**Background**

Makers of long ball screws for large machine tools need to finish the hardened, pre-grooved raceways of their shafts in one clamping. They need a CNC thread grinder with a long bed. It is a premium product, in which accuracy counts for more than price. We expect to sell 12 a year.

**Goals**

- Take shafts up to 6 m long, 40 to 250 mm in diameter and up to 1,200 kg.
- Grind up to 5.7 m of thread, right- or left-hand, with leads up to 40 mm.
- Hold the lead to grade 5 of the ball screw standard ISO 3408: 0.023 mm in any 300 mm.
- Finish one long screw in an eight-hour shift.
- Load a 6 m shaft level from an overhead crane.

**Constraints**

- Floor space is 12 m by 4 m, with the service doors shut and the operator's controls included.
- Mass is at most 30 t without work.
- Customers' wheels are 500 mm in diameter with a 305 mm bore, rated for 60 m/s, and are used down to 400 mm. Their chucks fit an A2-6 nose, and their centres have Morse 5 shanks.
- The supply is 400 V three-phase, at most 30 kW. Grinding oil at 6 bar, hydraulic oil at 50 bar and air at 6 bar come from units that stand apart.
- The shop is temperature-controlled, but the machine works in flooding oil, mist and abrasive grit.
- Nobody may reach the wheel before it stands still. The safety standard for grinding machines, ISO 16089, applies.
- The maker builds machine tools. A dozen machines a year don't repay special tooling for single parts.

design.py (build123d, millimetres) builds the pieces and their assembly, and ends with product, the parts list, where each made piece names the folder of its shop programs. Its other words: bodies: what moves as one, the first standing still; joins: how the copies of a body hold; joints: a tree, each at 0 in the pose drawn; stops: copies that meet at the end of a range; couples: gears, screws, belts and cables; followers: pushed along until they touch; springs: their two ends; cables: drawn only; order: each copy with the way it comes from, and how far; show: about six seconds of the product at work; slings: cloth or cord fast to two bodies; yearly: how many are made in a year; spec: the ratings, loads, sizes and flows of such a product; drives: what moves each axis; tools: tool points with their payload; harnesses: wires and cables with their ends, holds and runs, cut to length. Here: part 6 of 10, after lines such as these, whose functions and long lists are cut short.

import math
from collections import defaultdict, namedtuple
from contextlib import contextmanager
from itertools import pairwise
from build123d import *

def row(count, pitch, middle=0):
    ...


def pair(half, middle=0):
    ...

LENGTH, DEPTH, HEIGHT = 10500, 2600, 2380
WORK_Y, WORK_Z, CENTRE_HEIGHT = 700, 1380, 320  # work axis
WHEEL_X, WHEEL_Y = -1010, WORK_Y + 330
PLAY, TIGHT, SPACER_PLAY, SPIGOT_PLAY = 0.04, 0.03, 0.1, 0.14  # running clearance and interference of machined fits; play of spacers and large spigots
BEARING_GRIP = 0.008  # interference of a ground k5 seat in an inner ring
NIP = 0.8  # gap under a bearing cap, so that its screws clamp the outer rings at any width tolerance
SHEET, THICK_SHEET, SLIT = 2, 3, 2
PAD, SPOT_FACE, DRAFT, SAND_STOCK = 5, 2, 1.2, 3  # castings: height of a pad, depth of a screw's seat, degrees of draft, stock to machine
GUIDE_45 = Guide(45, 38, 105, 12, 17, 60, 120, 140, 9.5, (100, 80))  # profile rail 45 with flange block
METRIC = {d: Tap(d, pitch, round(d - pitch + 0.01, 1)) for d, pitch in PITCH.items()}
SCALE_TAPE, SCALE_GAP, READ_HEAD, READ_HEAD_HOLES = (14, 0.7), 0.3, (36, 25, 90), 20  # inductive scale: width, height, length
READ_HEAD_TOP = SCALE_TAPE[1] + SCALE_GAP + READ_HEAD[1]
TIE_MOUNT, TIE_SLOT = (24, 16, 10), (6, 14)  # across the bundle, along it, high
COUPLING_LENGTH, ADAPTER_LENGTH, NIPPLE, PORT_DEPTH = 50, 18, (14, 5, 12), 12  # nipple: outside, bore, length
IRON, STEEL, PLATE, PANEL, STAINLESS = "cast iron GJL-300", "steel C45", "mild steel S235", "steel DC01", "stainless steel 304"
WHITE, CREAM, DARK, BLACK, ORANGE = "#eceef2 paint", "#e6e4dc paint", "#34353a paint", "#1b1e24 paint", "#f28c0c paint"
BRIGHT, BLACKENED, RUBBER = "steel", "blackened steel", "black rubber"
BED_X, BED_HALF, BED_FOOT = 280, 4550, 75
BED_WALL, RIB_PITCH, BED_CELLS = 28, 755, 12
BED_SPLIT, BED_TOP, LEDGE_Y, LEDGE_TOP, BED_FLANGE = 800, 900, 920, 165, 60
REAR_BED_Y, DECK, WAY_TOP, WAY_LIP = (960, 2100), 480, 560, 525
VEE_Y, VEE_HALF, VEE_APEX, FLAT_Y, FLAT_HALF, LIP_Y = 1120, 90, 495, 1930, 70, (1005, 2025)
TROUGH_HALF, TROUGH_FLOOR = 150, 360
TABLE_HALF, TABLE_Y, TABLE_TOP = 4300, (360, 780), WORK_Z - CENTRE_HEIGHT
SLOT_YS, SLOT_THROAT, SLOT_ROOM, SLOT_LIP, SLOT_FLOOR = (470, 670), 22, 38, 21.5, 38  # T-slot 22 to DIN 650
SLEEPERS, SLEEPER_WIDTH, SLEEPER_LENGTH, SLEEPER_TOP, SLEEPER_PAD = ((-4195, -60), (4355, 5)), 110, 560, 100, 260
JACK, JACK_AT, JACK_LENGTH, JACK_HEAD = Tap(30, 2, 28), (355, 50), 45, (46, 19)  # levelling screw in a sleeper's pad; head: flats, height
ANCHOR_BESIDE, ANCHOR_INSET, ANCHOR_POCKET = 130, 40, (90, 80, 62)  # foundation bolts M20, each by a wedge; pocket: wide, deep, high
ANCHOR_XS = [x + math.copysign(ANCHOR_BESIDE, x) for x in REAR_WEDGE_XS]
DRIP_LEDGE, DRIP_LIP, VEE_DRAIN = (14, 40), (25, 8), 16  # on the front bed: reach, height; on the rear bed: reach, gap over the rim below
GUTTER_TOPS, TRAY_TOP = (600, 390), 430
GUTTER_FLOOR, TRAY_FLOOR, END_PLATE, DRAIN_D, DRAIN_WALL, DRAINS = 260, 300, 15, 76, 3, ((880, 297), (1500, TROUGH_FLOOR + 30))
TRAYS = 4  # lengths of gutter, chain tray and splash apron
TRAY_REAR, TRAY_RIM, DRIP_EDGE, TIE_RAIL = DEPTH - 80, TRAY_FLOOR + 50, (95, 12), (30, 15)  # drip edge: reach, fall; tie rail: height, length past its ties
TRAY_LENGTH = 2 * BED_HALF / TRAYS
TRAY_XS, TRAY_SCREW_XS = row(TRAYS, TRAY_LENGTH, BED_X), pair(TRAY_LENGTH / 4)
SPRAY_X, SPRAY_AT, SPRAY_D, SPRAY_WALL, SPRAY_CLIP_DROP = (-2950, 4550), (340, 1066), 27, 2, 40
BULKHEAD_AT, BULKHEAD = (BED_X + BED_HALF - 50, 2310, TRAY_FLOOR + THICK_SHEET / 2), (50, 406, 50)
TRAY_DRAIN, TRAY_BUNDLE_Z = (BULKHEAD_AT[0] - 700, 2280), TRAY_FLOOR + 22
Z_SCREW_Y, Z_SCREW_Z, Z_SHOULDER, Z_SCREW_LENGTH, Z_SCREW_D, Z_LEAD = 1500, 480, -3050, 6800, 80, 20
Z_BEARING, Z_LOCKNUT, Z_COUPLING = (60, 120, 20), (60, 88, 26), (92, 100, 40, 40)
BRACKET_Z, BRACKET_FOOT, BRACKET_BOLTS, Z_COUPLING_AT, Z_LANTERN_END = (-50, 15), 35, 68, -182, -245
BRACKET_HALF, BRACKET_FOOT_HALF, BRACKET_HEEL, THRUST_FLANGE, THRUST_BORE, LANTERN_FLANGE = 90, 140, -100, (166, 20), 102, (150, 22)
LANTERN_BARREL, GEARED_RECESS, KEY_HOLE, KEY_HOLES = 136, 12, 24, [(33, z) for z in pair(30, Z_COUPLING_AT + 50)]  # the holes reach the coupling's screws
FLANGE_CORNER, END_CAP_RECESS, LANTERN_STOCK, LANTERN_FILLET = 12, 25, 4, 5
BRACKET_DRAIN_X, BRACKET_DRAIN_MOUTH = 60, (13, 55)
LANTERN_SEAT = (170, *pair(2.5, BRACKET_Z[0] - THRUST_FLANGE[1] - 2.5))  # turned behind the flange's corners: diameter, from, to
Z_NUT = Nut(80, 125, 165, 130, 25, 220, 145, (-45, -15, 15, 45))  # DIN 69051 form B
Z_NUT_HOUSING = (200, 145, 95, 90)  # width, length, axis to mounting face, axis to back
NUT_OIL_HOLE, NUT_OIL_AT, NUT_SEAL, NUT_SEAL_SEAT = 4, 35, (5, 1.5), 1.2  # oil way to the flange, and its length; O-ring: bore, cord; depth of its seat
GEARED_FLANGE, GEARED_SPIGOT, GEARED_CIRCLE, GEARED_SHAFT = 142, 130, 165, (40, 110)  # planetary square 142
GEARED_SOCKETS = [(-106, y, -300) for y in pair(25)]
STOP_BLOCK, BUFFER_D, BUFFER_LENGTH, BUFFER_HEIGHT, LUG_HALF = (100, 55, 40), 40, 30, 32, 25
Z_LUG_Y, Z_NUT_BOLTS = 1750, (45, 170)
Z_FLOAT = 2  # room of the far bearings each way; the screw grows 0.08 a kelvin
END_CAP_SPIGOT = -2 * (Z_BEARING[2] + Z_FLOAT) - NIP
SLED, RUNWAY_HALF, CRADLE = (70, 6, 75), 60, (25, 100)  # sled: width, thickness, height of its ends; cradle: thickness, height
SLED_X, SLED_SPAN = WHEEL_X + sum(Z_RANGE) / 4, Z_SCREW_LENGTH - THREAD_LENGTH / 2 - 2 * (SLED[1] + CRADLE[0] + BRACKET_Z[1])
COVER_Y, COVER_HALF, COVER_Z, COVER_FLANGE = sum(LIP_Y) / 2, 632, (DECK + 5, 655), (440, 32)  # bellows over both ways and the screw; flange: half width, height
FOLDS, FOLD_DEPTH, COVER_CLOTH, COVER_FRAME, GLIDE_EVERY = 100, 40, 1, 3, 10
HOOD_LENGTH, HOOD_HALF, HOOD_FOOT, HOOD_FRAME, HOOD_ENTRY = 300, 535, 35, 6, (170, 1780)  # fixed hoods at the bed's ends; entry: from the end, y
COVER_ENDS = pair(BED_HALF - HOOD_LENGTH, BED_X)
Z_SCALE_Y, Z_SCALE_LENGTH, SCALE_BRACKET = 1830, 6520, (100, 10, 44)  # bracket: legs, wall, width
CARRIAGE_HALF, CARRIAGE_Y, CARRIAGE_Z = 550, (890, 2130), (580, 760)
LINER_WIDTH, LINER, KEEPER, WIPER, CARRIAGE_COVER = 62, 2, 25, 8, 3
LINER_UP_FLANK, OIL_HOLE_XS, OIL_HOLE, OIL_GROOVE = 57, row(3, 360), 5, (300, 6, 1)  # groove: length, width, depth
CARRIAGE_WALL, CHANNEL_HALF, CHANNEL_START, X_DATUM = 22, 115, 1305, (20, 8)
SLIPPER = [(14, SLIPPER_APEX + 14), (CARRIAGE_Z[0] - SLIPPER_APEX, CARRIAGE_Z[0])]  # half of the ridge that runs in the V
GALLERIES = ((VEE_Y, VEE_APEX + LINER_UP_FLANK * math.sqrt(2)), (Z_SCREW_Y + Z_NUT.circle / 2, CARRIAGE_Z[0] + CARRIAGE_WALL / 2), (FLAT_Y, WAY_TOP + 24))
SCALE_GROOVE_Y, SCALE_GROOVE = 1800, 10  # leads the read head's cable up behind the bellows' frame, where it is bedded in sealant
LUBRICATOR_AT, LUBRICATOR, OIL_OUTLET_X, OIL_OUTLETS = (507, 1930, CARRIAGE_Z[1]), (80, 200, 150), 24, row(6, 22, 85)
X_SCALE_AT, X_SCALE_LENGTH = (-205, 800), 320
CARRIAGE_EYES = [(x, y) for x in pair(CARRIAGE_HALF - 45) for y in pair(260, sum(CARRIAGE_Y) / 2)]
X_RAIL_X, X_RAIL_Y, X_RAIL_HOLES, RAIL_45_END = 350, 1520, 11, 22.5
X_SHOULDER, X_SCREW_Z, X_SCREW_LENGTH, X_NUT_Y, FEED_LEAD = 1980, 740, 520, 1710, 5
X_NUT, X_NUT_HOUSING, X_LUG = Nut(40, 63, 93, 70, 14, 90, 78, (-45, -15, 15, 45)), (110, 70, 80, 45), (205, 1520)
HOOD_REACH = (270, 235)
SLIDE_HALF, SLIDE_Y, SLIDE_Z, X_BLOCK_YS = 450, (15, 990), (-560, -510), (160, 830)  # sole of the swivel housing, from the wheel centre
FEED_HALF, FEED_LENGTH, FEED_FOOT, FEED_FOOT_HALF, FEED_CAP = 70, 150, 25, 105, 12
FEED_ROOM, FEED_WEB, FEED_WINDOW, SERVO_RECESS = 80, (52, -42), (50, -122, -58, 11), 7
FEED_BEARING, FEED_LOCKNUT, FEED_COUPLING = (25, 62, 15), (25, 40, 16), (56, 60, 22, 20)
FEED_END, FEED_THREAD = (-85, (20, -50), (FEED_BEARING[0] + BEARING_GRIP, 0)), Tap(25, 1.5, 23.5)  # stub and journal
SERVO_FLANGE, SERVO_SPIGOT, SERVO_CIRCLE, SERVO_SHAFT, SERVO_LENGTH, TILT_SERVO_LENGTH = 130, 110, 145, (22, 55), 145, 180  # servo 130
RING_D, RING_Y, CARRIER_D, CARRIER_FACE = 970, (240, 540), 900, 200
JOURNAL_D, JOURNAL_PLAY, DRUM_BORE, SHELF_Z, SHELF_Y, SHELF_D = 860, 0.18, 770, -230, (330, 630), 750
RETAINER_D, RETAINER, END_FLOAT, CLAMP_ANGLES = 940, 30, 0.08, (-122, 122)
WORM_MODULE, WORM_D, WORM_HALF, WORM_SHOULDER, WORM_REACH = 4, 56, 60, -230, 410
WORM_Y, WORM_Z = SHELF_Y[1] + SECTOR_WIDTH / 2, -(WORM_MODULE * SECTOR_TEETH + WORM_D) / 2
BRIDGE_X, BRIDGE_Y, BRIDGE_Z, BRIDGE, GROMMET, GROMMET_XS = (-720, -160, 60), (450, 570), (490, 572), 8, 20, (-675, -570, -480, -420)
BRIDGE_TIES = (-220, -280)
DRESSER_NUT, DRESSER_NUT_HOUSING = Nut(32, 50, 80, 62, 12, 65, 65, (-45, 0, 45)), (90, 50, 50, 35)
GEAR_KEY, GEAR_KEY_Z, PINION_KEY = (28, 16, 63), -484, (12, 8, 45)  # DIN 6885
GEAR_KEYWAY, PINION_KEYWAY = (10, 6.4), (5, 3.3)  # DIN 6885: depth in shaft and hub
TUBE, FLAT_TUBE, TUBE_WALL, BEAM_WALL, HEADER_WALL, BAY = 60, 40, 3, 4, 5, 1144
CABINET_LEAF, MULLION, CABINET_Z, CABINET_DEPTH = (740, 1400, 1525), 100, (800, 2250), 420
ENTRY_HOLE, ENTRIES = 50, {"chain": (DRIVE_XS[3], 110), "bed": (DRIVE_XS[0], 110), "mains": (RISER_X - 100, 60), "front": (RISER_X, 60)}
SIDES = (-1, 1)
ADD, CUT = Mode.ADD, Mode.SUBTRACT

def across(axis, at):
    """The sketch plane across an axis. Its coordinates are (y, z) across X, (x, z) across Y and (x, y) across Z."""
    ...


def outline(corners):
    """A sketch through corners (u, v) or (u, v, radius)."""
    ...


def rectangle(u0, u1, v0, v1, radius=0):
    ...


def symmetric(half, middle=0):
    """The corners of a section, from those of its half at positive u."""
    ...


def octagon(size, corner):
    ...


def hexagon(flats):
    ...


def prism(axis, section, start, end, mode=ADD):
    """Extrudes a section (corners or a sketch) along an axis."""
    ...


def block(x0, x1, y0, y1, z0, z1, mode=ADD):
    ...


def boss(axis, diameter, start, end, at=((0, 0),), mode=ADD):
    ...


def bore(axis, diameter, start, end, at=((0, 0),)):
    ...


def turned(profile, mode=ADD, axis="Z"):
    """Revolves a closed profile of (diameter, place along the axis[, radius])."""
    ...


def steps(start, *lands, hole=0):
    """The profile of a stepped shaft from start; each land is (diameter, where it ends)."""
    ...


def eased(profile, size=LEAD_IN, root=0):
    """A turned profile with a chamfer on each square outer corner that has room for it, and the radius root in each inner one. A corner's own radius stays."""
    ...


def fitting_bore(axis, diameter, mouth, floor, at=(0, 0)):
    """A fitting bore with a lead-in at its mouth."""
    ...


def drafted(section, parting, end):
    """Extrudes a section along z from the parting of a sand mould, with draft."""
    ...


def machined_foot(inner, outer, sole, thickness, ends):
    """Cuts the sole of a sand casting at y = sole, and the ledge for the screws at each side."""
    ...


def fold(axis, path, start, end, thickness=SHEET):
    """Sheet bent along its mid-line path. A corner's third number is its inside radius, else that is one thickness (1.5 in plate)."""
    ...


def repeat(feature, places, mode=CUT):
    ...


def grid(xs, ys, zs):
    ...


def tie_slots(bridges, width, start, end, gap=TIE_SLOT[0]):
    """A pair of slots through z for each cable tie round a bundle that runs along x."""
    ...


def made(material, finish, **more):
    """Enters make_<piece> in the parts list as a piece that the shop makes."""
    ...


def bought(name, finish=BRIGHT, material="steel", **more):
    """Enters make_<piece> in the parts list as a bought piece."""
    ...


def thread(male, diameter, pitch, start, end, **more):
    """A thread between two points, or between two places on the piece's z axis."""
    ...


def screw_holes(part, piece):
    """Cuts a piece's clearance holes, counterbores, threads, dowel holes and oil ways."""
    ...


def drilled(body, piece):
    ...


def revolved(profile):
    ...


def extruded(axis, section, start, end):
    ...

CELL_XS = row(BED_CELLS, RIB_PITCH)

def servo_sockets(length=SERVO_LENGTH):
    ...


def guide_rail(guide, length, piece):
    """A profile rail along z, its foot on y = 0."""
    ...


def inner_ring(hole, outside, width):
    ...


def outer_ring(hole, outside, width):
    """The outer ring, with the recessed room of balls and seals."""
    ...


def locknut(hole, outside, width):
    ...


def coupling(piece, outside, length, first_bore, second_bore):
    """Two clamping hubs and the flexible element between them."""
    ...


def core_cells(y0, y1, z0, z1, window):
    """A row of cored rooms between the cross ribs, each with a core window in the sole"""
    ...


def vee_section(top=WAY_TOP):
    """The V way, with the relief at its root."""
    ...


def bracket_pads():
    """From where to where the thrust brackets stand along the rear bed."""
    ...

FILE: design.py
def rear_bed_body():
    """Carries the scraped V and flat ways, with the trough of the Z screw between them"""
    front, rear = REAR_BED_Y
    near, far = pair(TROUGH_HALF, Z_SCREW_Y)
    flange_top, inner_ribs = LEDGE_TOP + BED_FLANGE, (BED_CELLS / 2 - 0.5) * RIB_PITCH
    reach, gap = DRIP_LIP  # the deck's edges drip clear of the walls, into gutter and tray
    front_lip, rear_lip = ([(wall, rim + gap + 10), (wall + side * reach, rim + gap), (wall + side * reach, DECK, 10)] for side, wall, rim in zip(SIDES, REAR_BED_Y, (GUTTER_TOPS[1], TRAY_TOP)))
    with BuildPart() as part:
        prism("X", [(LEDGE_Y + 20, BED_FOOT), (rear, BED_FOOT), *rear_lip,
                    (FLAT_Y + FLAT_HALF, DECK), (FLAT_Y + FLAT_HALF, WAY_LIP), (LIP_Y[1], WAY_LIP), (LIP_Y[1], WAY_TOP), (FLAT_Y - FLAT_HALF, WAY_TOP), (FLAT_Y - FLAT_HALF, DECK),
                    (far, DECK), (far, TROUGH_FLOOR - PAD, 4), (near, TROUGH_FLOOR - PAD, 4), (near, DECK, 10),
                    (VEE_Y + VEE_HALF, DECK, 10), (VEE_Y + VEE_HALF, WAY_TOP), (LIP_Y[0], WAY_TOP), (LIP_Y[0], WAY_LIP), (VEE_Y - VEE_HALF, WAY_LIP), (VEE_Y - VEE_HALF, DECK, 4),
                    *front_lip[::-1], (front, flange_top, 15), (BED_SPLIT, flange_top), (BED_SPLIT, LEDGE_TOP), (LEDGE_Y + 20, LEDGE_TOP)], -BED_HALF, BED_HALF)
        prism("X", vee_section(), -BED_HALF, BED_HALF, CUT)
        for ends in bracket_pads():
            block(*ends, *pair(BRACKET_FOOT_HALF, Z_SCREW_Y), TROUGH_FLOOR - PAD, TROUGH_FLOOR)
        block(bracket_pads()[0][1], bracket_pads()[1][0], *pair(RUNWAY_HALF, Z_SCREW_Y), TROUGH_FLOOR - PAD, TROUGH_FLOOR)  # runway of the cradles
        for y0, y1, top in ((front + BED_WALL, near - BED_WALL, DECK - BED_WALL), (near, far, TROUGH_FLOOR - 36), (far + BED_WALL, rear - BED_WALL, DECK - BED_WALL)):
            core_cells(y0, y1, BED_FOOT + BED_WALL, top, y1 - y0 - 80)
        bore("X", 240, -inner_ribs, inner_ribs, [((front + near) / 2, 275), ((far + rear) / 2, 275)])  # windows in the ribs
        repeat(extruded("Y", rectangle(-280, 280, 140, 290, 60), near - BED_WALL - 1, far + BED_WALL + 1), [(x, 0, 0) for x in CELL_XS])  # windows in the inner walls
        for wall, z in ((front, 340), (rear - BED_WALL, 215)):
            bore("Y", 90, wall - 1, wall + BED_WALL + 1, [(x, z) for x in pair(3.5 * RIB_PITCH)])  # for lifting hooks
        (wide, deep, high), sole = ANCHOR_POCKET, BED_FOOT + BED_WALL
        repeat(extruded("Y", symmetric([(wide / 2, sole), (wide / 2, sole + high, 20)]), rear - deep, rear), grid(ANCHOR_XS, [0], [0]))  # for the nuts of the foundation bolts
    return part.part


@made(IRON, DARK)
def make_rear_bed():
    return drilled(rear_bed_body(), "Rear bed")


def slot_section(y):
    lip = TABLE_TOP - SLOT_LIP
    return symmetric([(SLOT_ROOM / 2, TABLE_TOP - SLOT_FLOOR), (SLOT_ROOM / 2, lip), (SLOT_THROAT / 2, lip), (SLOT_THROAT / 2, TABLE_TOP + 1)], y)


def table_body():
    cells, pitch = 20, 428
    half, roof = (pitch - BED_WALL) / 2, TABLE_TOP - SLOT_FLOOR - BED_WALL
    with BuildPart() as part:
        block(-TABLE_HALF, TABLE_HALF, *TABLE_Y, BED_TOP, TABLE_TOP)
        repeat(extruded("Z", rectangle(-half, half, TABLE_Y[0] + 55, TABLE_Y[1] - 55, 20), BED_TOP, roof), [(x, 0, 0) for x in row(cells, pitch)])
    return part.part


@made(IRON, "cast iron")
def make_table():
    """Carries headstock, rests and tailstock; their tongues run in the front slot"""
    with BuildPart() as part:
        add(table_body())
        for y in SLOT_YS:
            prism("X", slot_section(y), -TABLE_HALF, TABLE_HALF, CUT)
        screw_holes(part, "Table")
    return part.part


def bed_sleeper_body():
    pad = JACK_AT[1]
    side = [(0, 0), (SLEEPER_LENGTH, 0), (SLEEPER_LENGTH, pad), (SLEEPER_PAD, pad), (SLEEPER_PAD, pad - PAD, 4), (230, pad - PAD, 10), (200, SLEEPER_TOP, 10), (0, SLEEPER_TOP, 10)]
    return extruded("X", side, *pair(SLEEPER_WIDTH / 2))


@made(IRON, "#55565a paint")
def make_bed_sleeper():
    return drilled(bed_sleeper_body(), "Bed sleeper")


@bought("machine levelling screw M30 x 2 x 45 with hardened flat head", BLACKENED, grams=520, threads=[thread(True, *JACK[:2], 0, -JACK_LENGTH)])
def make_levelling_screw():
    flats, high = JACK_HEAD
    with BuildPart() as part:
        turned(steps(-JACK_LENGTH, (JACK.d, 0), (flats - 2, high)))
        prism("Z", hexagon(flats), 0, high - 2)
    return part.part


@bought("levelling wedge 200 x 115 x 75, 60 kN", DARK, "cast iron", grams=9500)
def make_levelling_wedge():
    with BuildPart() as part:
        prism("Z", rectangle(-57.5, 57.5, -100, 100, 10), 0, 45)
        prism("Z", rectangle(-50, 50, -85, 85, 10), 45, BED_FOOT)
        prism("Y", [(u, v + 28) for u, v in hexagon(24)], 100, 125)
    return part.part

@made(STAINLESS, "stainless steel")
def make_gutter():
    """Takes the grinding oil to the drain; both its rims stand behind the drip edges of the beds"""
    front, rear = BED_SPLIT + THICK_SHEET / 2, REAR_BED_Y[0] - THICK_SHEET
    with BuildPart() as part:
        fold("X", [(front, GUTTER_TOPS[0]), (front, GUTTER_FLOOR), (rear, GUTTER_FLOOR), (rear, GUTTER_TOPS[1])], *pair(TRAY_LENGTH / 2), THICK_SHEET)
        screw_holes(part, "Gutter")
    return part.part


def rear_tray(piece, drains=()):
    """Carries the energy chains and the hoses behind the bed, and catches the oil from its deck and from the rear wall"""
    front = REAR_BED_Y[1] + THICK_SHEET / 2
    with BuildPart() as part:
        fold("X", [(front, TRAY_TOP), (front, TRAY_FLOOR), (TRAY_REAR, TRAY_FLOOR), (TRAY_REAR, TRAY_RIM)], *pair(TRAY_LENGTH / 2), THICK_SHEET)
        if drains:
            bore("Z", DRAIN_D - 2 * DRAIN_WALL, *pair(THICK_SHEET, TRAY_FLOOR), drains)
        screw_holes(part, piece)
    return part.part


@made(PANEL, DARK)
def make_chain_tray():
    return rear_tray("Chain tray")


@made(PANEL, DARK)
def make_drain_tray():
    return rear_tray("Drain tray", [(TRAY_DRAIN[0] - TRAY_XS[-1], TRAY_DRAIN[1])])


@made(PANEL, DARK)
def make_tie_rail():
    """Stands on edge beside a bundle, so that no tie pierces the tray"""
    (high, past), xs = TIE_RAIL, row(TRAYS, TRAY_LENGTH / 2)
    with BuildPart() as part:
        block(xs[0] - past, xs[-1] + past, *pair(THICK_SHEET / 2), 0, high)
        repeat(extruded("Y", rectangle(*pair(TIE_SLOT[1] / 2), *pair(TIE_SLOT[0] / 2, high / 3), 2), *pair(THICK_SHEET)), grid(xs, [0], [0]))
    return part.part


def bed_end_plate(piece, drain):
    """Closes the gutter, the trough, the hood and the way along the chain tray"""
    with BuildPart() as part:
        prism("X", rectangle(BED_SPLIT, REAR_BED_Y[1], GUTTER_FLOOR - 20, COVER_Z[1], 8), -END_PLATE / 2, END_PLATE / 2)
        heights = (TRAY_RIM + 10, COVER_Z[1]) if drain else (TRAY_FLOOR, CABINET_Z[0] - 20)
        prism("X", rectangle(REAR_BED_Y[1] - 20, DEPTH - DRIP_EDGE[0] - 5, *heights, 8), -END_PLATE / 2, END_PLATE / 2)
        if not drain:
            prism("X", rectangle(REAR_BED_Y[1] - 20, TRAY_REAR + 8, TRAY_FLOOR - 20, TRAY_RIM, 8), -END_PLATE / 2, END_PLATE / 2)  # closes the chain tray
        else:
            bore("X", DRAIN_D - 2 * DRAIN_WALL, -END_PLATE, END_PLATE, DRAINS)
        screw_holes(part, piece)
    return part.part


@made(PLATE, DARK)
def make_end_plate():
    return bed_end_plate("End plate", False)


@made(PLATE, DARK)
def make_drain_plate():
    return bed_end_plate("Drain plate", True)


@made(PLATE, DARK)
def make_drain_spigot():
    return revolved(steps(0, (DRAIN_D, 120), hole=DRAIN_D - 2 * DRAIN_WALL))


@made(STEEL, BLACKENED)
def make_bulkhead():
    """The lines from the coolant, hydraulic and air units end here"""
    width, length, high = BULKHEAD
    with BuildPart() as part:
        block(*pair(width / 2), *pair(length / 2), 0, high)
        screw_holes(part, "Bulkhead")
    return part.part


@made(STAINLESS, "stainless steel")
def make_spray_pipe():
    """Its jets give 65 l/min at 0.5 bar"""
    return drilled(revolved(steps(0, (SPRAY_D, SPRAY_X[1] - SPRAY_X[0]), hole=SPRAY_D - 2 * SPRAY_WALL)), "Spray pipe")


@made(STAINLESS, "stainless steel")
def make_spray_pipe_end():
    return revolved(steps(-SPRAY_WALL, (SPRAY_D, 0)))


@bought("snap-in pipe clip 27 with stud M8", "black plastic", "PA6", grams=40, threads=[thread(True, *METRIC[8][:2], *((0, TABLE_Y[0] - SPRAY_AT[0] + y, -SPRAY_CLIP_DROP) for y in (0, 12)))])
def make_pipe_clip():
    back, outside = TABLE_Y[0] - SPRAY_AT[0], SPRAY_D + 6
    with BuildPart() as part:
        boss("X", outside, -10, 10)
        prism("X", [(-6, -outside / 2 + 2), (8, -outside / 2 + 3), (back, -22), (back, -SPRAY_CLIP_DROP - 10), (4, -SPRAY_CLIP_DROP - 10)], -10, 10)
        boss("Y", 8, back, back + 12, [(0, -SPRAY_CLIP_DROP)])
        bore("X", SPRAY_D + PLAY, -10, 10)
        prism("X", symmetric([(SPRAY_D / 2 - 0.6, 0), (SPRAY_D / 2 - 0.6, 5), (SPRAY_D / 2 + 5, outside / 2)]), -10, 10, CUT)
    return part.part


def arch(half, top, inner_half, inner_top):
    """A section across the bed that is open downward."""
    return [(inner_half, COVER_Z[0]), (half, COVER_Z[0]), (half, top), (-half, top), (-half, COVER_Z[0]), (-inner_half, COVER_Z[0]), (-inner_half, inner_top), (inner_half, inner_top)]


def cover_frame(start, end):
    """The end of a bellows, with the flange for its screws."""
    (half, high), top = COVER_FLANGE, COVER_Z[1]
    prism("X", arch(COVER_HALF, top, COVER_HALF - FOLD_DEPTH, top - FOLD_DEPTH), start, end)
    prism("X", symmetric([(half, top), (half, top + high, 8)]), start, end)


def way_cover(side, piece):
    """Pleated cloth between two frames. The stiffener of every tenth fold has feet, which glide in the V and on the flat way"""
    length, top = side * (COVER_ENDS[side > 0] - WHEEL_X) - CARRIAGE_HALF, COVER_Z[1]
    pitch, vee = (length - 2 * COVER_FRAME) / FOLDS, VEE_APEX + 1
    creases = [(COVER_FRAME + k * pitch / 2, k % 2 * (FOLD_DEPTH - COVER_CLOTH)) for k in range(2 * FOLDS + 1)]
    sections = [across("X", x) * outline(arch(COVER_HALF - sunk, top - sunk, COVER_HALF - sunk - COVER_CLOTH, top - sunk - COVER_CLOTH)) for x, sunk in creases]
    with BuildPart() as stiffener:
        prism("X", arch(COVER_HALF - 1.5 * COVER_CLOTH, top - 1.5 * COVER_CLOTH, COVER_HALF - FOLD_DEPTH, top - FOLD_DEPTH), *pair(COVER_CLOTH / 2))
        prism("X", symmetric([(20, vee + 20), (50, vee + 50), (50, top - FOLD_DEPTH)], side * (COVER_Y - VEE_Y)), *pair(COVER_CLOTH / 2))
        block(*pair(COVER_CLOTH / 2), *pair(40, side * (COVER_Y - FLAT_Y)), WAY_TOP + 1, top - FOLD_DEPTH)
    with BuildPart() as part:
        loft(sections, ruled=True)
        cover_frame(0, COVER_FRAME)
        cover_frame(length - COVER_FRAME, length)
        repeat(stiffener.part, [(COVER_FRAME + k * pitch, 0, 0) for k in range(GLIDE_EVERY, FOLDS, GLIDE_EVERY)], ADD)
        screw_holes(part, piece)
    return part.part


@bought("folding way bellows of PU-coated fabric, 1264 x 170, closed 400, open 7200, left", RUBBER, "fabric", grams=19000)
def make_left_way_cover():
    return way_cover(-1, "Left way cover")


@bought("folding way bellows of PU-coated fabric, 1264 x 170, closed 400, open 7200, right", RUBBER, "fabric", grams=19000)
def make_right_way_cover():
    return way_cover(1, "Right way cover")


def end_hood(piece, entries=()):
    foot, roof = DECK + THICK_SHEET / 2, COVER_Z[1] - THICK_SHEET / 2
    with BuildPart() as part:
        fold("X", symmetric([(HOOD_HALF + HOOD_FOOT, foot), (HOOD_HALF, foot), (HOOD_HALF, roof)]), 0, HOOD_LENGTH - HOOD_FRAME, THICK_SHEET)
        if entries:
            bore("Z", ENTRY_HOLE, DECK, COVER_Z[1], entries)
        screw_holes(part, piece)
    return part.part


@made(PANEL, DARK)
def make_left_hood():
    """Passes the cables of the Z servo"""
    return end_hood("Left hood", [(HOOD_ENTRY[0], HOOD_ENTRY[1] - COVER_Y)])


@made(PANEL, DARK)
def make_right_hood():
    return end_hood("Right hood")


@made(PLATE, DARK)
def make_hood_frame():
    with BuildPart() as part:
        cover_frame(-HOOD_FRAME, 0)
        prism("X", arch(COVER_HALF, COVER_Z[1], HOOD_HALF - 10, COVER_Z[1] - FOLD_DEPTH), -HOOD_FRAME, 0)
        screw_holes(part, "Hood frame")
    return part.part


@made(STEEL, BLACKENED)
def make_stop_block():
    width, high, thick = STOP_BLOCK
    with BuildPart() as part:
        block(-width / 2, width / 2, 0, high, -thick, 0)
        screw_holes(part, "Stop block")
    return part.part


@bought("polyurethane buffer 40 x 30 with stud M10", RUBBER, "rubber PU", grams=70, threads=[thread(True, 10, 1.5, 0, -20)])
def make_buffer():
    return revolved([(0, -20), (10, -20), (10, 0), (BUFFER_D, 0), (BUFFER_D, BUFFER_LENGTH, 5), (0, BUFFER_LENGTH)])


# ---- Z drive
Z_BALL_SCREW = "ground ball screw 80 x 20, class 3, with preloaded double nut, axial oil port in its flange"
GEARED_SERVO = "servo motor 400 V 2.9 kW 18.6 N m, absolute encoder, with planetary gearbox 142, 5:1"
THRUST_BEARING = "angular-contact thrust bearing 60 x 120 x 20, 60 degrees, sealed"


@bought(Z_BALL_SCREW, grams=250000, threads=[thread(True, 60, 2, -40, -70), thread(True, 60, 2, Z_SCREW_LENGTH + Z_FLOAT + 40, Z_SCREW_LENGTH + Z_FLOAT + 70)])
def make_z_screw():
    """Located at the motor, free to grow at the far end, and carried by two cradles between; it turns at 300 r/min"""
    return revolved(steps(-130, (40, -70), (Z_BEARING[0] + BEARING_GRIP, 0), (Z_SCREW_D, Z_SCREW_LENGTH + Z_FLOAT), (Z_BEARING[0] + BEARING_GRIP, Z_SCREW_LENGTH + Z_FLOAT + 70)))


@made(PLATE, BRIGHT)
def make_support_sled():
    width, wall, high = SLED
    with BuildPart() as part:
        fold("Y", symmetric([((SLED_SPAN + wall) / 2, high), ((SLED_SPAN + wall) / 2, wall / 2 + PLAY)]), *pair(width / 2), wall)
        screw_holes(part, "Support sled")
    return part.part


def cradle_section():
    with BuildSketch() as sketch:
        add(outline(rectangle(*pair(RUNWAY_HALF), 0, CRADLE[1], 3)))
        with Locations((0, Z_SCREW_Z - TROUGH_FLOOR)):
            Circle(Z_SCREW_D / 2 + SPACER_PLAY, mode=CUT)
    return sketch.sketch


@made("acetal (POM)", "#e8e4d8 plastic")
def make_screw_cradle():
    """Wider than a lead, it bears on the lands of the screw."""
    return drilled(extruded("Y", cradle_section(), 0, CRADLE[0]), "Screw cradle")


def ball_nut(nut, piece):
    with BuildPart() as part:
        turned(steps(-nut.thick, (nut.flange, 0), (nut.body - PLAY, nut.length - nut.thick), hole=nut.screw + 0.2))
        Box(nut.flange + 2, nut.flats, 2 * nut.length, mode=Mode.INTERSECT)
        if nut is not DRESSER_NUT:
            bore("Z", NUT_OIL_HOLE, -nut.thick / 2 - NUT_OIL_HOLE, 0, [(nut.circle / 2, 0)])  # the axial oil port of the flange, and its way to the balls
            bore("X", NUT_OIL_HOLE - 1, 0, nut.circle / 2, [(0, -nut.thick / 2)])
            bore("Z", NUT_SEAL[0] + 2 * NUT_SEAL[1], -NUT_SEAL_SEAT, 0, [(nut.circle / 2, 0)])
        screw_holes(part, piece)
    return part.part


def nut_housing(nut, sizes, flange=0):
    width, length, face, back = sizes
    half = [(width / 2, -back, 30), (width / 2, face - 70, 15), (flange, face - 40, 6), (flange, face)] if flange else [(width / 2, -back), (width / 2, face)]
    with BuildPart() as part:
        prism("Z", symmetric(half), 0, length)
        fitting_bore("Z", nut.body, 0, length)
    return part.part


def z_nut_housing_body():
    return nut_housing(Z_NUT, Z_NUT_HOUSING, Z_NUT_BOLTS[1] + 22)


@bought(Z_BALL_SCREW, grams=13500)
def make_z_nut():
    return ball_nut(Z_NUT, "Z nut")


@bought("O-ring 5 x 1.5 NBR 70", RUBBER, "rubber NBR", grams=0.05)
def make_nut_seal():
    hole, cord = NUT_SEAL
    with BuildPart() as part, Locations((0, 0, -NUT_SEAL_SEAT / 2)):
        Torus((hole + cord) / 2, cord / 2)
    return part.part


@made(IRON, DARK)
def make_z_nut_housing():
    return drilled(z_nut_housing_body(), "Z nut housing")


def thrust_bracket_casting():
    """Parted at the face that looks toward the nut."""
    sole, rear, front = TROUGH_FLOOR - Z_SCREW_Z - PAD, BRACKET_Z[0] - SAND_STOCK, BRACKET_Z[1]
    ledge, slope = sole + BRACKET_FOOT + 2 * PAD, math.tan(math.radians(DRAFT))
    with BuildPart() as part:
        drafted(symmetric([(BRACKET_FOOT_HALF, sole, 4), (BRACKET_FOOT_HALF, ledge, 4), (BRACKET_HALF, ledge, 4), (BRACKET_HALF, 88, 15)]), front, BRACKET_HEEL)
        heel = [(ledge - 0.2 - (front - z) * slope, z, radius) for z, radius in ((BRACKET_HEEL, 0), (rear, 4))]
        prism("X", heel + [(BRACKET_HALF, rear), (BRACKET_HALF, BRACKET_HEEL)], *pair(BRACKET_FOOT_HALF), CUT)
    return part.part


@made(IRON, DARK)
def make_thrust_bracket():
    sole, rear, front, (mouth, depth) = TROUGH_FLOOR - Z_SCREW_Z, BRACKET_Z[0] + NIP, BRACKET_Z[1], BRACKET_DRAIN_MOUTH
    with BuildPart() as part:
        add(thrust_bracket_casting())
        machined_foot(BRACKET_HALF + PAD, BRACKET_FOOT_HALF, sole, BRACKET_FOOT, (BRACKET_HEEL, front))
        block(*pair(BRACKET_FOOT_HALF), sole + BRACKET_FOOT, BRACKET_HALF, BRACKET_HEEL, rear, CUT)
        fitting_bore("Z", Z_BEARING[1], rear, 0)
        bore("Z", THRUST_BORE + 2, rear, front)
        screw_holes(part, "Thrust bracket")
        repeat(revolved([(0, 0), (mouth, 0), (0, -0.3 * mouth)]), grid(pair(BRACKET_DRAIN_X), [sole + BRACKET_FOOT / 2], [front - depth]))  # the step of each drain
    return part.part


def parted_square(size):
    """A square flange with draft from a parting at y = 0."""
    half = size / 2
    corner = half * (1 - math.tan(math.radians(DRAFT)))
    return symmetric([(corner, -half, FLANGE_CORNER), (half, 0), (corner, half, FLANGE_CORNER)])


def parted_slab(section, start, end):
    """A section along z, whose two faces have draft from a parting at y = 0."""
    reach = THRUST_FLANGE[0]
    lean = reach * math.tan(math.radians(DRAFT))
    with BuildPart() as part:
        prism("Z", section, start, end)
        prism("X", symmetric([(0, start), (reach, start + lean), (reach, end - lean), (0, end)]), *pair(reach), Mode.INTERSECT)
    return part.part


def z_lantern_turning():
    """What the lathe leaves."""
    spigot, floor = -2 * Z_BEARING[2], Z_LANTERN_END + GEARED_RECESS
    outside = steps(Z_LANTERN_END, (1.5 * THRUST_FLANGE[0], BRACKET_Z[0]), (Z_BEARING[1] - PLAY, spigot), hole=THRUST_BORE)[1:]
    return revolved(eased(outside + [(THRUST_BORE, floor, 0), (GEARED_SPIGOT, floor), (GEARED_SPIGOT, Z_LANTERN_END)]))


def z_lantern_casting():
    """Parted through its axis."""
    face, (size, thick), (small, thin), spigot = BRACKET_Z[0], THRUST_FLANGE, LANTERN_FLANGE, -2 * Z_BEARING[2]
    hub, root = Z_BEARING[1] + 2 * SAND_STOCK, face + LANTERN_STOCK + 0.5
    with BuildSketch() as disc:
        Circle(hub / 2)
    with BuildPart() as part:
        low, high, foot = Z_LANTERN_END + thin - 2, face - thick - LANTERN_STOCK + 2, LANTERN_BARREL + 2 * LANTERN_FILLET + 0.5
        turned([(0, low - 5), (foot, low - 5), (foot, low), (LANTERN_BARREL, low, LANTERN_FILLET), (LANTERN_BARREL, high, LANTERN_FILLET), (foot, high), (foot, high + 5), (0, high + 5)])
        for section, start, end in ((parted_square(small), Z_LANTERN_END - LANTERN_STOCK, Z_LANTERN_END + thin), (parted_square(size), face - thick - LANTERN_STOCK, face + LANTERN_STOCK),
                                    (disc.sketch, face - thick / 2, spigot + LANTERN_STOCK)):
            add(parted_slab(section, start, end))
        turned([(0, face), (hub + 24, face), (hub + 10, root), (hub, root, 3), (hub, root + 5), (0, root + 5)])
    return part.part


@made(IRON, DARK)
def make_z_lantern():
    """Carries the geared servo; its spigot clamps the outer rings of the thrust pair."""
    with BuildPart() as part:
        add(z_lantern_casting())
        add(z_lantern_turning(), mode=Mode.INTERSECT)
        turned(steps(LANTERN_SEAT[1], (2 * THRUST_FLANGE[0], LANTERN_SEAT[2]), hole=LANTERN_SEAT[0]), CUT)  # seats the screws
        screw_holes(part, "Z lantern")
    return part.part


def z_end_cap_blank():
    face, (size, thick), spigot = BRACKET_Z[0], THRUST_FLANGE, END_CAP_SPIGOT
    outside = steps(face - 32, (Z_BEARING[1], face - thick), (round(1.38 * size), face), (Z_BEARING[1] - SPIGOT_PLAY, spigot))
    return revolved(eased(outside[:-1] + [(THRUST_BORE, spigot), (THRUST_BORE, face - END_CAP_RECESS), (0, face - END_CAP_RECESS)]))


@made(STEEL, BLACKENED)
def make_z_end_cap():
    half = THRUST_FLANGE[0] / 2
    with BuildPart() as part:
        add(z_end_cap_blank())
        prism("Z", rectangle(-half, half, -half, half, FLANGE_CORNER), BRACKET_HEEL, 0, Mode.INTERSECT)
        screw_holes(part, "Z end cap")
    return part.part


@bought(THRUST_BEARING, grams=400)
def make_thrust_inner_ring():
    return inner_ring(*Z_BEARING)


@bought(THRUST_BEARING, grams=750)
def make_thrust_outer_ring():
    return outer_ring(*Z_BEARING)


@bought("precision locknut M60 x 2", BLACKENED, grams=620, threads=[thread(False, 60, 2, 0, Z_LOCKNUT[2])])
def make_thrust_locknut():
    return locknut(*Z_LOCKNUT)


@bought("clamping disc coupling 92 x 100, bores 40, 250 N m", "aluminium", grams=1900)
def make_z_coupling():
    return coupling("Z coupling", *Z_COUPLING)


@bought(GEARED_SERVO, BLACK, grams=29000)
def make_geared_servo_case():
    half = GEARED_FLANGE / 2
    with BuildPart() as part:
        prism("Z", rectangle(-half, half, -half, half, 8), -15, 0)
        turned(steps(-130, (138, -15), (GEARED_SPIGOT - PLAY, 10)))
        prism("Z", rectangle(-90, 90, -90, 90, 12), -175, -130)
        prism("Z", octagon(176, 30), -320, -175)
        boss("Z", 110, -365, -320)  # encoder
        for x, y, z in GEARED_SOCKETS:
            prism("Z", rectangle(x - 14, -80, *pair(14, y), 8), z, z + 50)  # power and signal sockets
        bore("Z", GEARED_SHAFT[0] + 2 * PLAY, -100, 10)
        bore("Z", 60 + 2 * PLAY, -100 - PLAY, -20 + PLAY)
        screw_holes(part, "Geared servo case")
    return part.part


@bought(GEARED_SERVO, grams=3000)
def make_geared_servo_shaft():
    diameter, length = GEARED_SHAFT
    with BuildPart() as part:
        turned(steps(-100, (60, -20), (diameter, length)))
        prism("Y", key_section(*PINION_KEY[::2], length - 30), diameter / 2 - PINION_KEYWAY[0], diameter, CUT)  # DIN 6885
    return part.part


def key_section(width, length, middle=0):
    with BuildSketch() as sketch:
        with Locations((0, middle)):
            SlotOverall(length, width, rotation=90)
    return sketch.sketch


# ---- Carriage and X drive
def x_datum_edges():
    edge = -X_RAIL_X - GUIDE_45.width / 2
    return edge - X_DATUM[0], edge


def carriage_body():
    (front, rear), (bottom, top) = CARRIAGE_Y, CARRIAGE_Z
    wall, floor = CARRIAGE_WALL, X_SCREW_Z - FEED_HALF - PAD
    with BuildPart() as part:
        block(-CARRIAGE_HALF, CARRIAGE_HALF, front, rear, bottom, top)
        prism("X", symmetric(SLIPPER, VEE_Y), -CARRIAGE_HALF, CARRIAGE_HALF)
        block(-CARRIAGE_HALF, CARRIAGE_HALF, *pair(FLAT_HALF, FLAT_Y), WAY_TOP + LINER, bottom)
        block(-LUG_HALF, LUG_HALF, *pair(35, Z_LUG_Y), DECK + 10, bottom)  # meets the buffers
        for side in SIDES:
            for x0, x1 in ((CHANNEL_HALF + 25, X_RAIL_X - 22), (X_RAIL_X + 22, CARRIAGE_HALF - 25)):
                prism("Y", rectangle(side * x0, side * x1, bottom + wall, top - wall, 15), front, rear, CUT)
        prism("Y", rectangle(*pair(CHANNEL_HALF), bottom + wall, top - wall, 15), front, CHANNEL_START - 25, CUT)
        prism("Y", symmetric([(CHANNEL_HALF, floor, 4), (CHANNEL_HALF, top)]), CHANNEL_START, rear, CUT)  # channel of the X screw
        block(*pair(FEED_FOOT_HALF), X_SHOULDER, rear, floor, floor + PAD)
        block(*pair(Z_NUT_HOUSING[1] / 2), *pair(Z_NUT_BOLTS[1] + 22, Z_SCREW_Y), bottom - PAD, bottom)
        block(*x_datum_edges(), front, rear, top, top + X_DATUM[1])  # the left rail lies against it
        boss("Z", 50, top - 48, top, CARRIAGE_EYES)
    return part.part


def scale_groove_section():
    return rectangle(*pair(SCALE_GROOVE, -CARRIAGE_HALF), *pair(SCALE_GROOVE / 2, SCALE_GROOVE_Y))


@made(IRON, CREAM)
def make_carriage():
    with BuildPart() as part:
        add(carriage_body())
        prism("Z", scale_groove_section(), *CARRIAGE_Z, CUT)
        screw_holes(part, "Carriage")
    return part.part


def oil_grooves(width):
    """The ends of the slanted groove through each oil hole of a liner."""
    return [[(x + side * OIL_GROOVE[0] / 2, side * (width / 2 - 12)) for side in SIDES] for x in OIL_HOLE_XS]


def liner(piece, width):
    face, (_, groove, depth) = PLAY - LINER, OIL_GROOVE  # scraped to leave the oil film
    with BuildPart() as part:
        block(*pair(CARRIAGE_HALF), *pair(width / 2), face, 0)
        with BuildSketch(Plane.XY.offset(face)):
            for x, (end, _) in zip(OIL_HOLE_XS, oil_grooves(width)):
                SlotCenterPoint((x, 0), end, groove)
        extrude(amount=depth, mode=CUT)
        screw_holes(part, piece)
    return part.part


@made("PTFE slideway liner", "#3f7f7a plastic")
def make_way_liner():
    return liner("Way liner", LINER_WIDTH)


@made("PTFE slideway liner", "#3f7f7a plastic")
def make_flat_liner():
    return liner("Flat liner", 2 * FLAT_HALF - 4)


@bought("lubricator 2 l with gear pump 24 V 30 W, 15 bar, level and pressure switch, six metering valves", "#d8d2b8 plastic", "aluminium", grams=3200)
def make_lubricator():
    width, length, high = LUBRICATOR
    with BuildPart() as part:
        prism("Z", rectangle(*pair(width / 2), *pair(length / 2 + 24), 8), 0, 8)
        prism("Z", rectangle(*pair(width / 2), *pair(length / 2), 8), 8, high)
        boss("Z", 64, high, high + 85, [(0, -50)])  # motor
        boss("Z", 44, high, high + 18, [(0, 60)])  # filler
        block(12, width / 2 - 4, -length / 2 - 18, 4 - length / 2, 18, high)  # metering valves
        boss("Y", 12, -length / 2 - 30, -length / 2, [(OIL_OUTLET_X, z) for z in OIL_OUTLETS])
        screw_holes(part, "Lubricator")
    return part.part


def keeper_section():
    return [(-40, -30), (22, -30), (22, -PLAY), (-7, -PLAY, 7), (-7, 86), (-76, 86), (-76, 40)]


@made(STEEL, BLACKENED)
def make_keeper():
    """Hooks under the lip of the way."""
    return drilled(extruded("X", keeper_section(), *pair(KEEPER / 2)), "Keeper")


@made(PLATE, BLACKENED)
def make_scale_bracket():
    """A piece of angle, from which the Z read head hangs."""
    leg, wall, width = SCALE_BRACKET
    return drilled(extruded("Y", [(0, 0), (0, leg), (wall, leg), (wall, wall), (leg, wall), (leg, 0)], *pair(width / 2)), "Scale bracket")


@bought("steel-backed way wiper, V 90 degrees x 130", RUBBER, grams=180)
def make_vee_wiper():
    mouth = WAY_TOP - VEE_APEX
    with BuildPart() as part:
        prism("X", symmetric([(10, 10 - mouth + PLAY), (mouth, PLAY), (mouth, 48)]), -WIPER / 2, WIPER / 2)
        bore("X", 18, -WIPER, WIPER, [(0, GALLERIES[0][1] - WAY_TOP)])  # reaches the gallery's plug
        screw_holes(part, "Vee wiper")
    return part.part


@bought("steel-backed way wiper, flat 140", RUBBER, grams=140)
def make_flat_wiper():
    with BuildPart() as part:
        block(-WIPER / 2, WIPER / 2, -FLAT_HALF, FLAT_HALF, PLAY, 48)
        bore("X", 18, -WIPER, WIPER, [(0, GALLERIES[2][1] - WAY_TOP)])  # reaches the gallery's plug
        screw_holes(part, "Flat wiper")
    return part.part


def way_hood(piece, reach):
    """Closes the carriage's cored rooms; the sole of the X slide runs in under its roof."""
    mid, top, roof, half = CARRIAGE_COVER / 2, CARRIAGE_Z[1], SLIDE_Z[1] + WORK_Z + 3.5, SLIDE_HALF + 10
    with BuildPart() as part:
        block(-CARRIAGE_HALF, CARRIAGE_HALF, -mid, mid, CARRIAGE_Z[0] + 5, top)
        fold("X", [(0, top), (0, roof), (reach, roof)], *pair(half - 2 * CARRIAGE_COVER), CARRIAGE_COVER)
        fold("Y", [(-half, top + 1), (-half, roof), (half, roof), (half, top + 1)], math.copysign(2 * CARRIAGE_COVER, reach), reach, CARRIAGE_COVER)
        if reach < 0:
            block(-FEED_HALF, FEED_HALF, -CARRIAGE_COVER, CARRIAGE_COVER, CARRIAGE_Z[0], X_SCREW_Z + FEED_HALF, CUT)  # passes the servo
        screw_holes(part, piece)
    return part.part


@made(PANEL, CREAM)
def make_front_way_hood():
    return way_hood("Front way hood", HOOD_REACH[0])


@made(PANEL, CREAM)
def make_rear_way_hood():
    return way_hood("Rear way hood", -HOOD_REACH[1])


@bought("roller guide rail 45 x 1095", grams=11000)
def make_x_rail():
    return guide_rail(GUIDE_45, (X_RAIL_HOLES - 1) * GUIDE_45.pitch + 2 * RAIL_45_END, "X rail")


X_BALL_SCREW = "ground ball screw 40 x 5, class 1, with preloaded nut, axial oil port in its flange"
LOCKNUT_THREAD = thread(True, *FEED_THREAD[:2], -30, FEED_END[1][1])


@bought(X_BALL_SCREW, grams=5200, threads=[LOCKNUT_THREAD])
def make_x_screw():
    return revolved(steps(*FEED_END, (X_NUT.screw, X_SCREW_LENGTH)))


@bought(X_BALL_SCREW, grams=1500)
def make_x_nut():
    return ball_nut(X_NUT, "X nut")


@made(STEEL, BLACKENED)
def make_x_nut_housing():
    return drilled(nut_housing(X_NUT, X_NUT_HOUSING), "X nut housing")


# ---- Feed unit
SERVO = "servo motor 130, 400 V 0.85 kW 5.4 N m, absolute encoder, IP67"
TILT_SERVO = "servo motor 130, 400 V 1.8 kW 11.5 N m, absolute encoder, IP67"
FEED_BEARING_NAME = "angular-contact thrust bearing 25 x 62 x 15, 60 degrees, sealed"


def feed_housing_casting():
    """Parted at the motor's end."""
    sole, ledge = -FEED_HALF - 2 * SAND_STOCK, FEED_FOOT - FEED_HALF + 2 * SAND_STOCK
    with BuildPart() as part:
        drafted(symmetric([(FEED_FOOT_HALF, sole, 5), (FEED_FOOT_HALF, ledge, 5), (FEED_HALF, ledge, 4), (FEED_HALF, FEED_HALF, 8)]), -FEED_LENGTH - SAND_STOCK, SAND_STOCK)
    return part.part


@made(IRON, CREAM)
def make_feed_housing():
    width, *ends, corner = FEED_WINDOW
    with BuildPart() as part:
        add(feed_housing_casting())
        block(*pair(FEED_LENGTH), *pair(FEED_LENGTH), -FEED_LENGTH, -NIP, Mode.INTERSECT)
        machined_foot(FEED_HALF + PAD, FEED_FOOT_HALF, -FEED_HALF, FEED_FOOT, (-FEED_LENGTH, 0))
        bore("Z", FEED_WEB[0], -FEED_LENGTH, 0)
        fitting_bore("Z", SERVO_SPIGOT, -FEED_LENGTH, SERVO_RECESS - FEED_LENGTH)
        fitting_bore("Z", FEED_ROOM, SERVO_RECESS - FEED_LENGTH, FEED_WEB[1])
        fitting_bore("Z", FEED_BEARING[1], -NIP, -2 * FEED_BEARING[2])
        prism("Y", rectangle(*pair(width / 2), *ends, corner), 0, FEED_HALF, CUT)  # reaches the coupling's clamp screws
        screw_holes(part, "Feed housing")
    return part.part


@made(STEEL, BLACKENED)
def make_feed_cap():
    with BuildPart() as part:
        turned(eased([(98, 0), (98, FEED_CAP), (41, FEED_CAP), (41, 3), (FEED_WEB[0], 3), (FEED_WEB[0], 0)], 0.5))
        screw_holes(part, "Feed cap")
    return part.part


@bought(FEED_BEARING_NAME, grams=70)
def make_feed_inner_ring():
    return inner_ring(*FEED_BEARING)


@bought(FEED_BEARING_NAME, grams=180)
def make_feed_outer_ring():
    return outer_ring(*FEED_BEARING)


@bought("precision locknut M25 x 1.5", BLACKENED, grams=90, threads=[thread(False, 25, 1.5, 0, FEED_LOCKNUT[2])])
def make_feed_locknut():
    return locknut(*FEED_LOCKNUT)


@bought("clamping disc coupling 56 x 60, bores 22 and 20, 25 N m", "aluminium", grams=300)
def make_feed_coupling():
    return coupling("Feed coupling", *FEED_COUPLING)


def servo_case(piece, length):
    half = SERVO_FLANGE / 2
    with BuildPart() as part:
        prism("Z", rectangle(-half, half, -half, half, 8), -12, 0)
        boss("Z", SERVO_SPIGOT - PLAY, 0, 6)
        prism("Z", octagon(SERVO_FLANGE - 2, 38), 45 - length, -12)
        prism("Z", octagon(SERVO_FLANGE, 38), -length, 45 - length)  # encoder cover
        boss("Z", 26, servo_sockets(length)[0][2], -length, [at[:2] for at in servo_sockets()])  # power and signal sockets
        bore("Z", SERVO_SHAFT[0] + 2 * PLAY, -100, 6)
        bore("Z", 40 + 2 * PLAY, -100 - PLAY, -15 + PLAY)
        screw_holes(part, piece)
    return part.part


@bought(SERVO, DARK, grams=4600)
def make_servo_case():
    return servo_case("Servo case", SERVO_LENGTH)


@bought(SERVO, grams=1000)
def make_servo_shaft():
    return revolved(steps(-100, (40, -15), SERVO_SHAFT))


@bought(TILT_SERVO, DARK, grams=7600)
def make_tilt_servo_case():
    return servo_case("Tilt servo case", TILT_SERVO_LENGTH)


@bought(TILT_SERVO, grams=1000)
def make_tilt_servo_shaft():
    return make_servo_shaft()


# ---- Wheel tilt
WORM_BEARING_NAME = "sealed ball bearing 6205-2RS, 25 x 52 x 15"

def swivel_housing_body():
    """The X slide and the ring in which the carrier turns, in one casting."""
    front, rear = RING_Y
    pad, lug_y = WORM_Z - FEED_HALF, X_LUG[1] - WHEEL_Y
    with BuildPart() as part:
        turned([(0, front), (RING_D, front, 8), (RING_D, rear), (0, rear)], axis="Y")
        prism("Z", rectangle(*pair(SLIDE_HALF), *SLIDE_Y, 10), SLIDE_Z[0] + PAD, SLIDE_Z[1])
        for x in pair(X_RAIL_X):
            for y in X_BLOCK_YS:
                block(*pair(GUIDE_45.block_width / 2 + PAD, x), *pair(GUIDE_45.block_length / 2, y), *SLIDE_Z)
        block(*pair(X_NUT_HOUSING[0] / 2), X_NUT_Y - WHEEL_Y - X_NUT_HOUSING[1], X_NUT_Y - WHEEL_Y, *SLIDE_Z)
        block(*pair(READ_HEAD[0] / 2, X_SCALE_AT[0]), *pair(READ_HEAD[2] / 2, X_SCALE_AT[1]), CARRIAGE_Z[1] + READ_HEAD_TOP - WORK_Z, SLIDE_Z[1])  # carries the read head
        prism("Y", symmetric([(SLIDE_HALF - 5, SLIDE_Z[1]), (SLIDE_HALF + 30, -170)]), front + 10, rear - 10)  # pedestal
        repeat(extruded("Y", rectangle(*pair(60), RETAINER_D / 2, RETAINER_D / 2 + 42), rear - 30, rear), [Rot(0, angle, 0) for angle in CLAMP_ANGLES], ADD)  # pads of the clamps
        block(*pair(70), rear - 100, rear, RING_D / 2 - 20, BRIDGE_Z[0])  # pad of the hose bridge
        block(WORM_SHOULDER - FEED_LENGTH, WORM_SHOULDER, *pair(FEED_FOOT_HALF, WORM_Y), SLIDE_Z[1], pad)  # pads of the worm drive
        block(*pair(25, WORM_SHOULDER + WORM_REACH + 12), *pair(80, WORM_Y), SLIDE_Z[1], pad)
        block(*pair(30, X_LUG[0]), *pair(LUG_HALF, lug_y), SLIDE_Z[0] - 48, SLIDE_Z[1])  # meets the buffers
        bore("Y", JOURNAL_D, front, rear)
        turned([(0, front + 60), (RING_D - 44, front + 60, 12), (RING_D - 44, rear - 60, 12), (0, rear - 60)], CUT, "Y")  # cored between the two lands
        for side in SIDES:
            prism("Y", [(side * 255, SLIDE_Z[0]), (side * 420, SLIDE_Z[0]), (side * 435, -290, 12), (side * 255, -460, 12)], front + 35, rear - 35, CUT)
    return part.part


@made(IRON, CREAM)
def make_swivel_housing():
    return drilled(swivel_housing_body(), "Swivel housing")


def carrier_rim():
    """The turned flange and journal, with the lead-in at the rear."""
    front, rear, journal = RING_Y[0], RING_Y[1] + END_FLOAT, JOURNAL_D - JOURNAL_PLAY
    return [(CARRIER_D - 4, CARRIER_FACE), (CARRIER_D, CARRIER_FACE + 2), (CARRIER_D, front), (journal, front), (journal, rear - 5), (journal - 4, rear)]


def carrier_body():
    """A drum that carries the spindle on its face and the dresser on a shelf inside."""
    front, rear = RING_Y[0], RING_Y[1] + END_FLOAT
    with BuildPart() as part:
        turned(steps(SHELF_Y[0], (DRUM_BORE + 10, rear), (SHELF_D - PLAY, SHELF_Y[1])), axis="Y")  # shelf
        block(-CARRIER_D, CARRIER_D, *SHELF_Y, SHELF_Z, CARRIER_D, CUT)
        prism("Y", symmetric([(70, -345, 15), (190, -280, 8)]), SHELF_Y[0], rear - 20, CUT)
        turned([(0, CARRIER_FACE), *carrier_rim(), (DRUM_BORE, rear), (DRUM_BORE, front, 6), (0, front)], axis="Y")
        prism("Y", [(56, -305, 12), (56, -62, 12), (275, -62, 20), (275, 62, 20), (56, 62, 12), (56, 340, 12), (-195, 340, 20), (-320, 180, 20), (-320, -180, 20), (-195, -305, 20)],
              CARRIER_FACE, front, CUT)  # passes the guard and the dresser spindle
    return part.part


@made(IRON, CREAM)
def make_carrier():
    return drilled(carrier_body(), "Carrier")


@made(STEEL, BRIGHT)
def make_retaining_ring():
    """Keeps the carrier in the ring, and is the disc that the clamps grip"""
    with BuildPart() as part:
        turned(eased(steps(0, (RETAINER_D, RETAINER), hole=SHELF_D)))
        screw_holes(part, "Retaining ring")
    return part.part


@bought("spring-set clamp 12 kN, hydraulic release 50 bar, G1/4", BLACKENED, grams=3300)
def make_tilt_clamp():
    with BuildPart() as part:
        prism("X", [(2, 0), (40, 0), (40, 60), (-35, 60, 6), (-35, RETAINER + END_FLOAT + PLAY), (2, RETAINER + END_FLOAT + PLAY)], -58, 58)
        boss("Y", NIPPLE[0], 40, 40 + NIPPLE[2], [(0, 30)])
        bore("Y", NIPPLE[1], 28, 40 + NIPPLE[2], [(0, 30)])
        screw_holes(part, "Tilt clamp")
    return part.part


@made(PLATE, CREAM)
def make_hose_bridge():
    """Holds the hoses clear of the tilting head."""
    (end, riser, heel), (foot, shelf) = BRIDGE_X, (z + BRIDGE / 2 for z in BRIDGE_Z)
    with BuildPart() as part:
        fold("Y", [(heel, foot), (riser, foot), (riser, shelf), (end, shelf)], *BRIDGE_Y, BRIDGE)
        bore("Z", GROMMET, foot - BRIDGE, shelf + BRIDGE, [(x, sum(BRIDGE_Y) / 2) for x in (*GROMMET_XS, 0)])
        with Locations(Rot(0, 0, 90)):
            tie_slots([(sum(BRIDGE_Y) / 2, -x) for x in BRIDGE_TIES], 36, *pair(BRIDGE, shelf), BRIDGE)
        screw_holes(part, "Hose bridge")
    return part.part


def grommet(wall, hole):
    return revolved(steps(-2, (GROMMET + 1.5, 0), (GROMMET, wall), (GROMMET + 6, wall + 3), hole=hole))


@bought("grommet 20 x 8, bore 14", RUBBER, "rubber NBR", grams=3)
def make_grommet():
    return grommet(BRIDGE, 14)


@bought("split grommet 20 for walls of 3 to 6, bore 7", RUBBER, "rubber NBR", grams=4)
def make_cable_grommet():
    return grommet(BEAM_WALL, 7)


@bought("split grommet 20 for walls of 3 to 6, bore 10", RUBBER, "rubber NBR", grams=4)
def make_twin_grommet():
    return grommet(BEAM_WALL, 10)
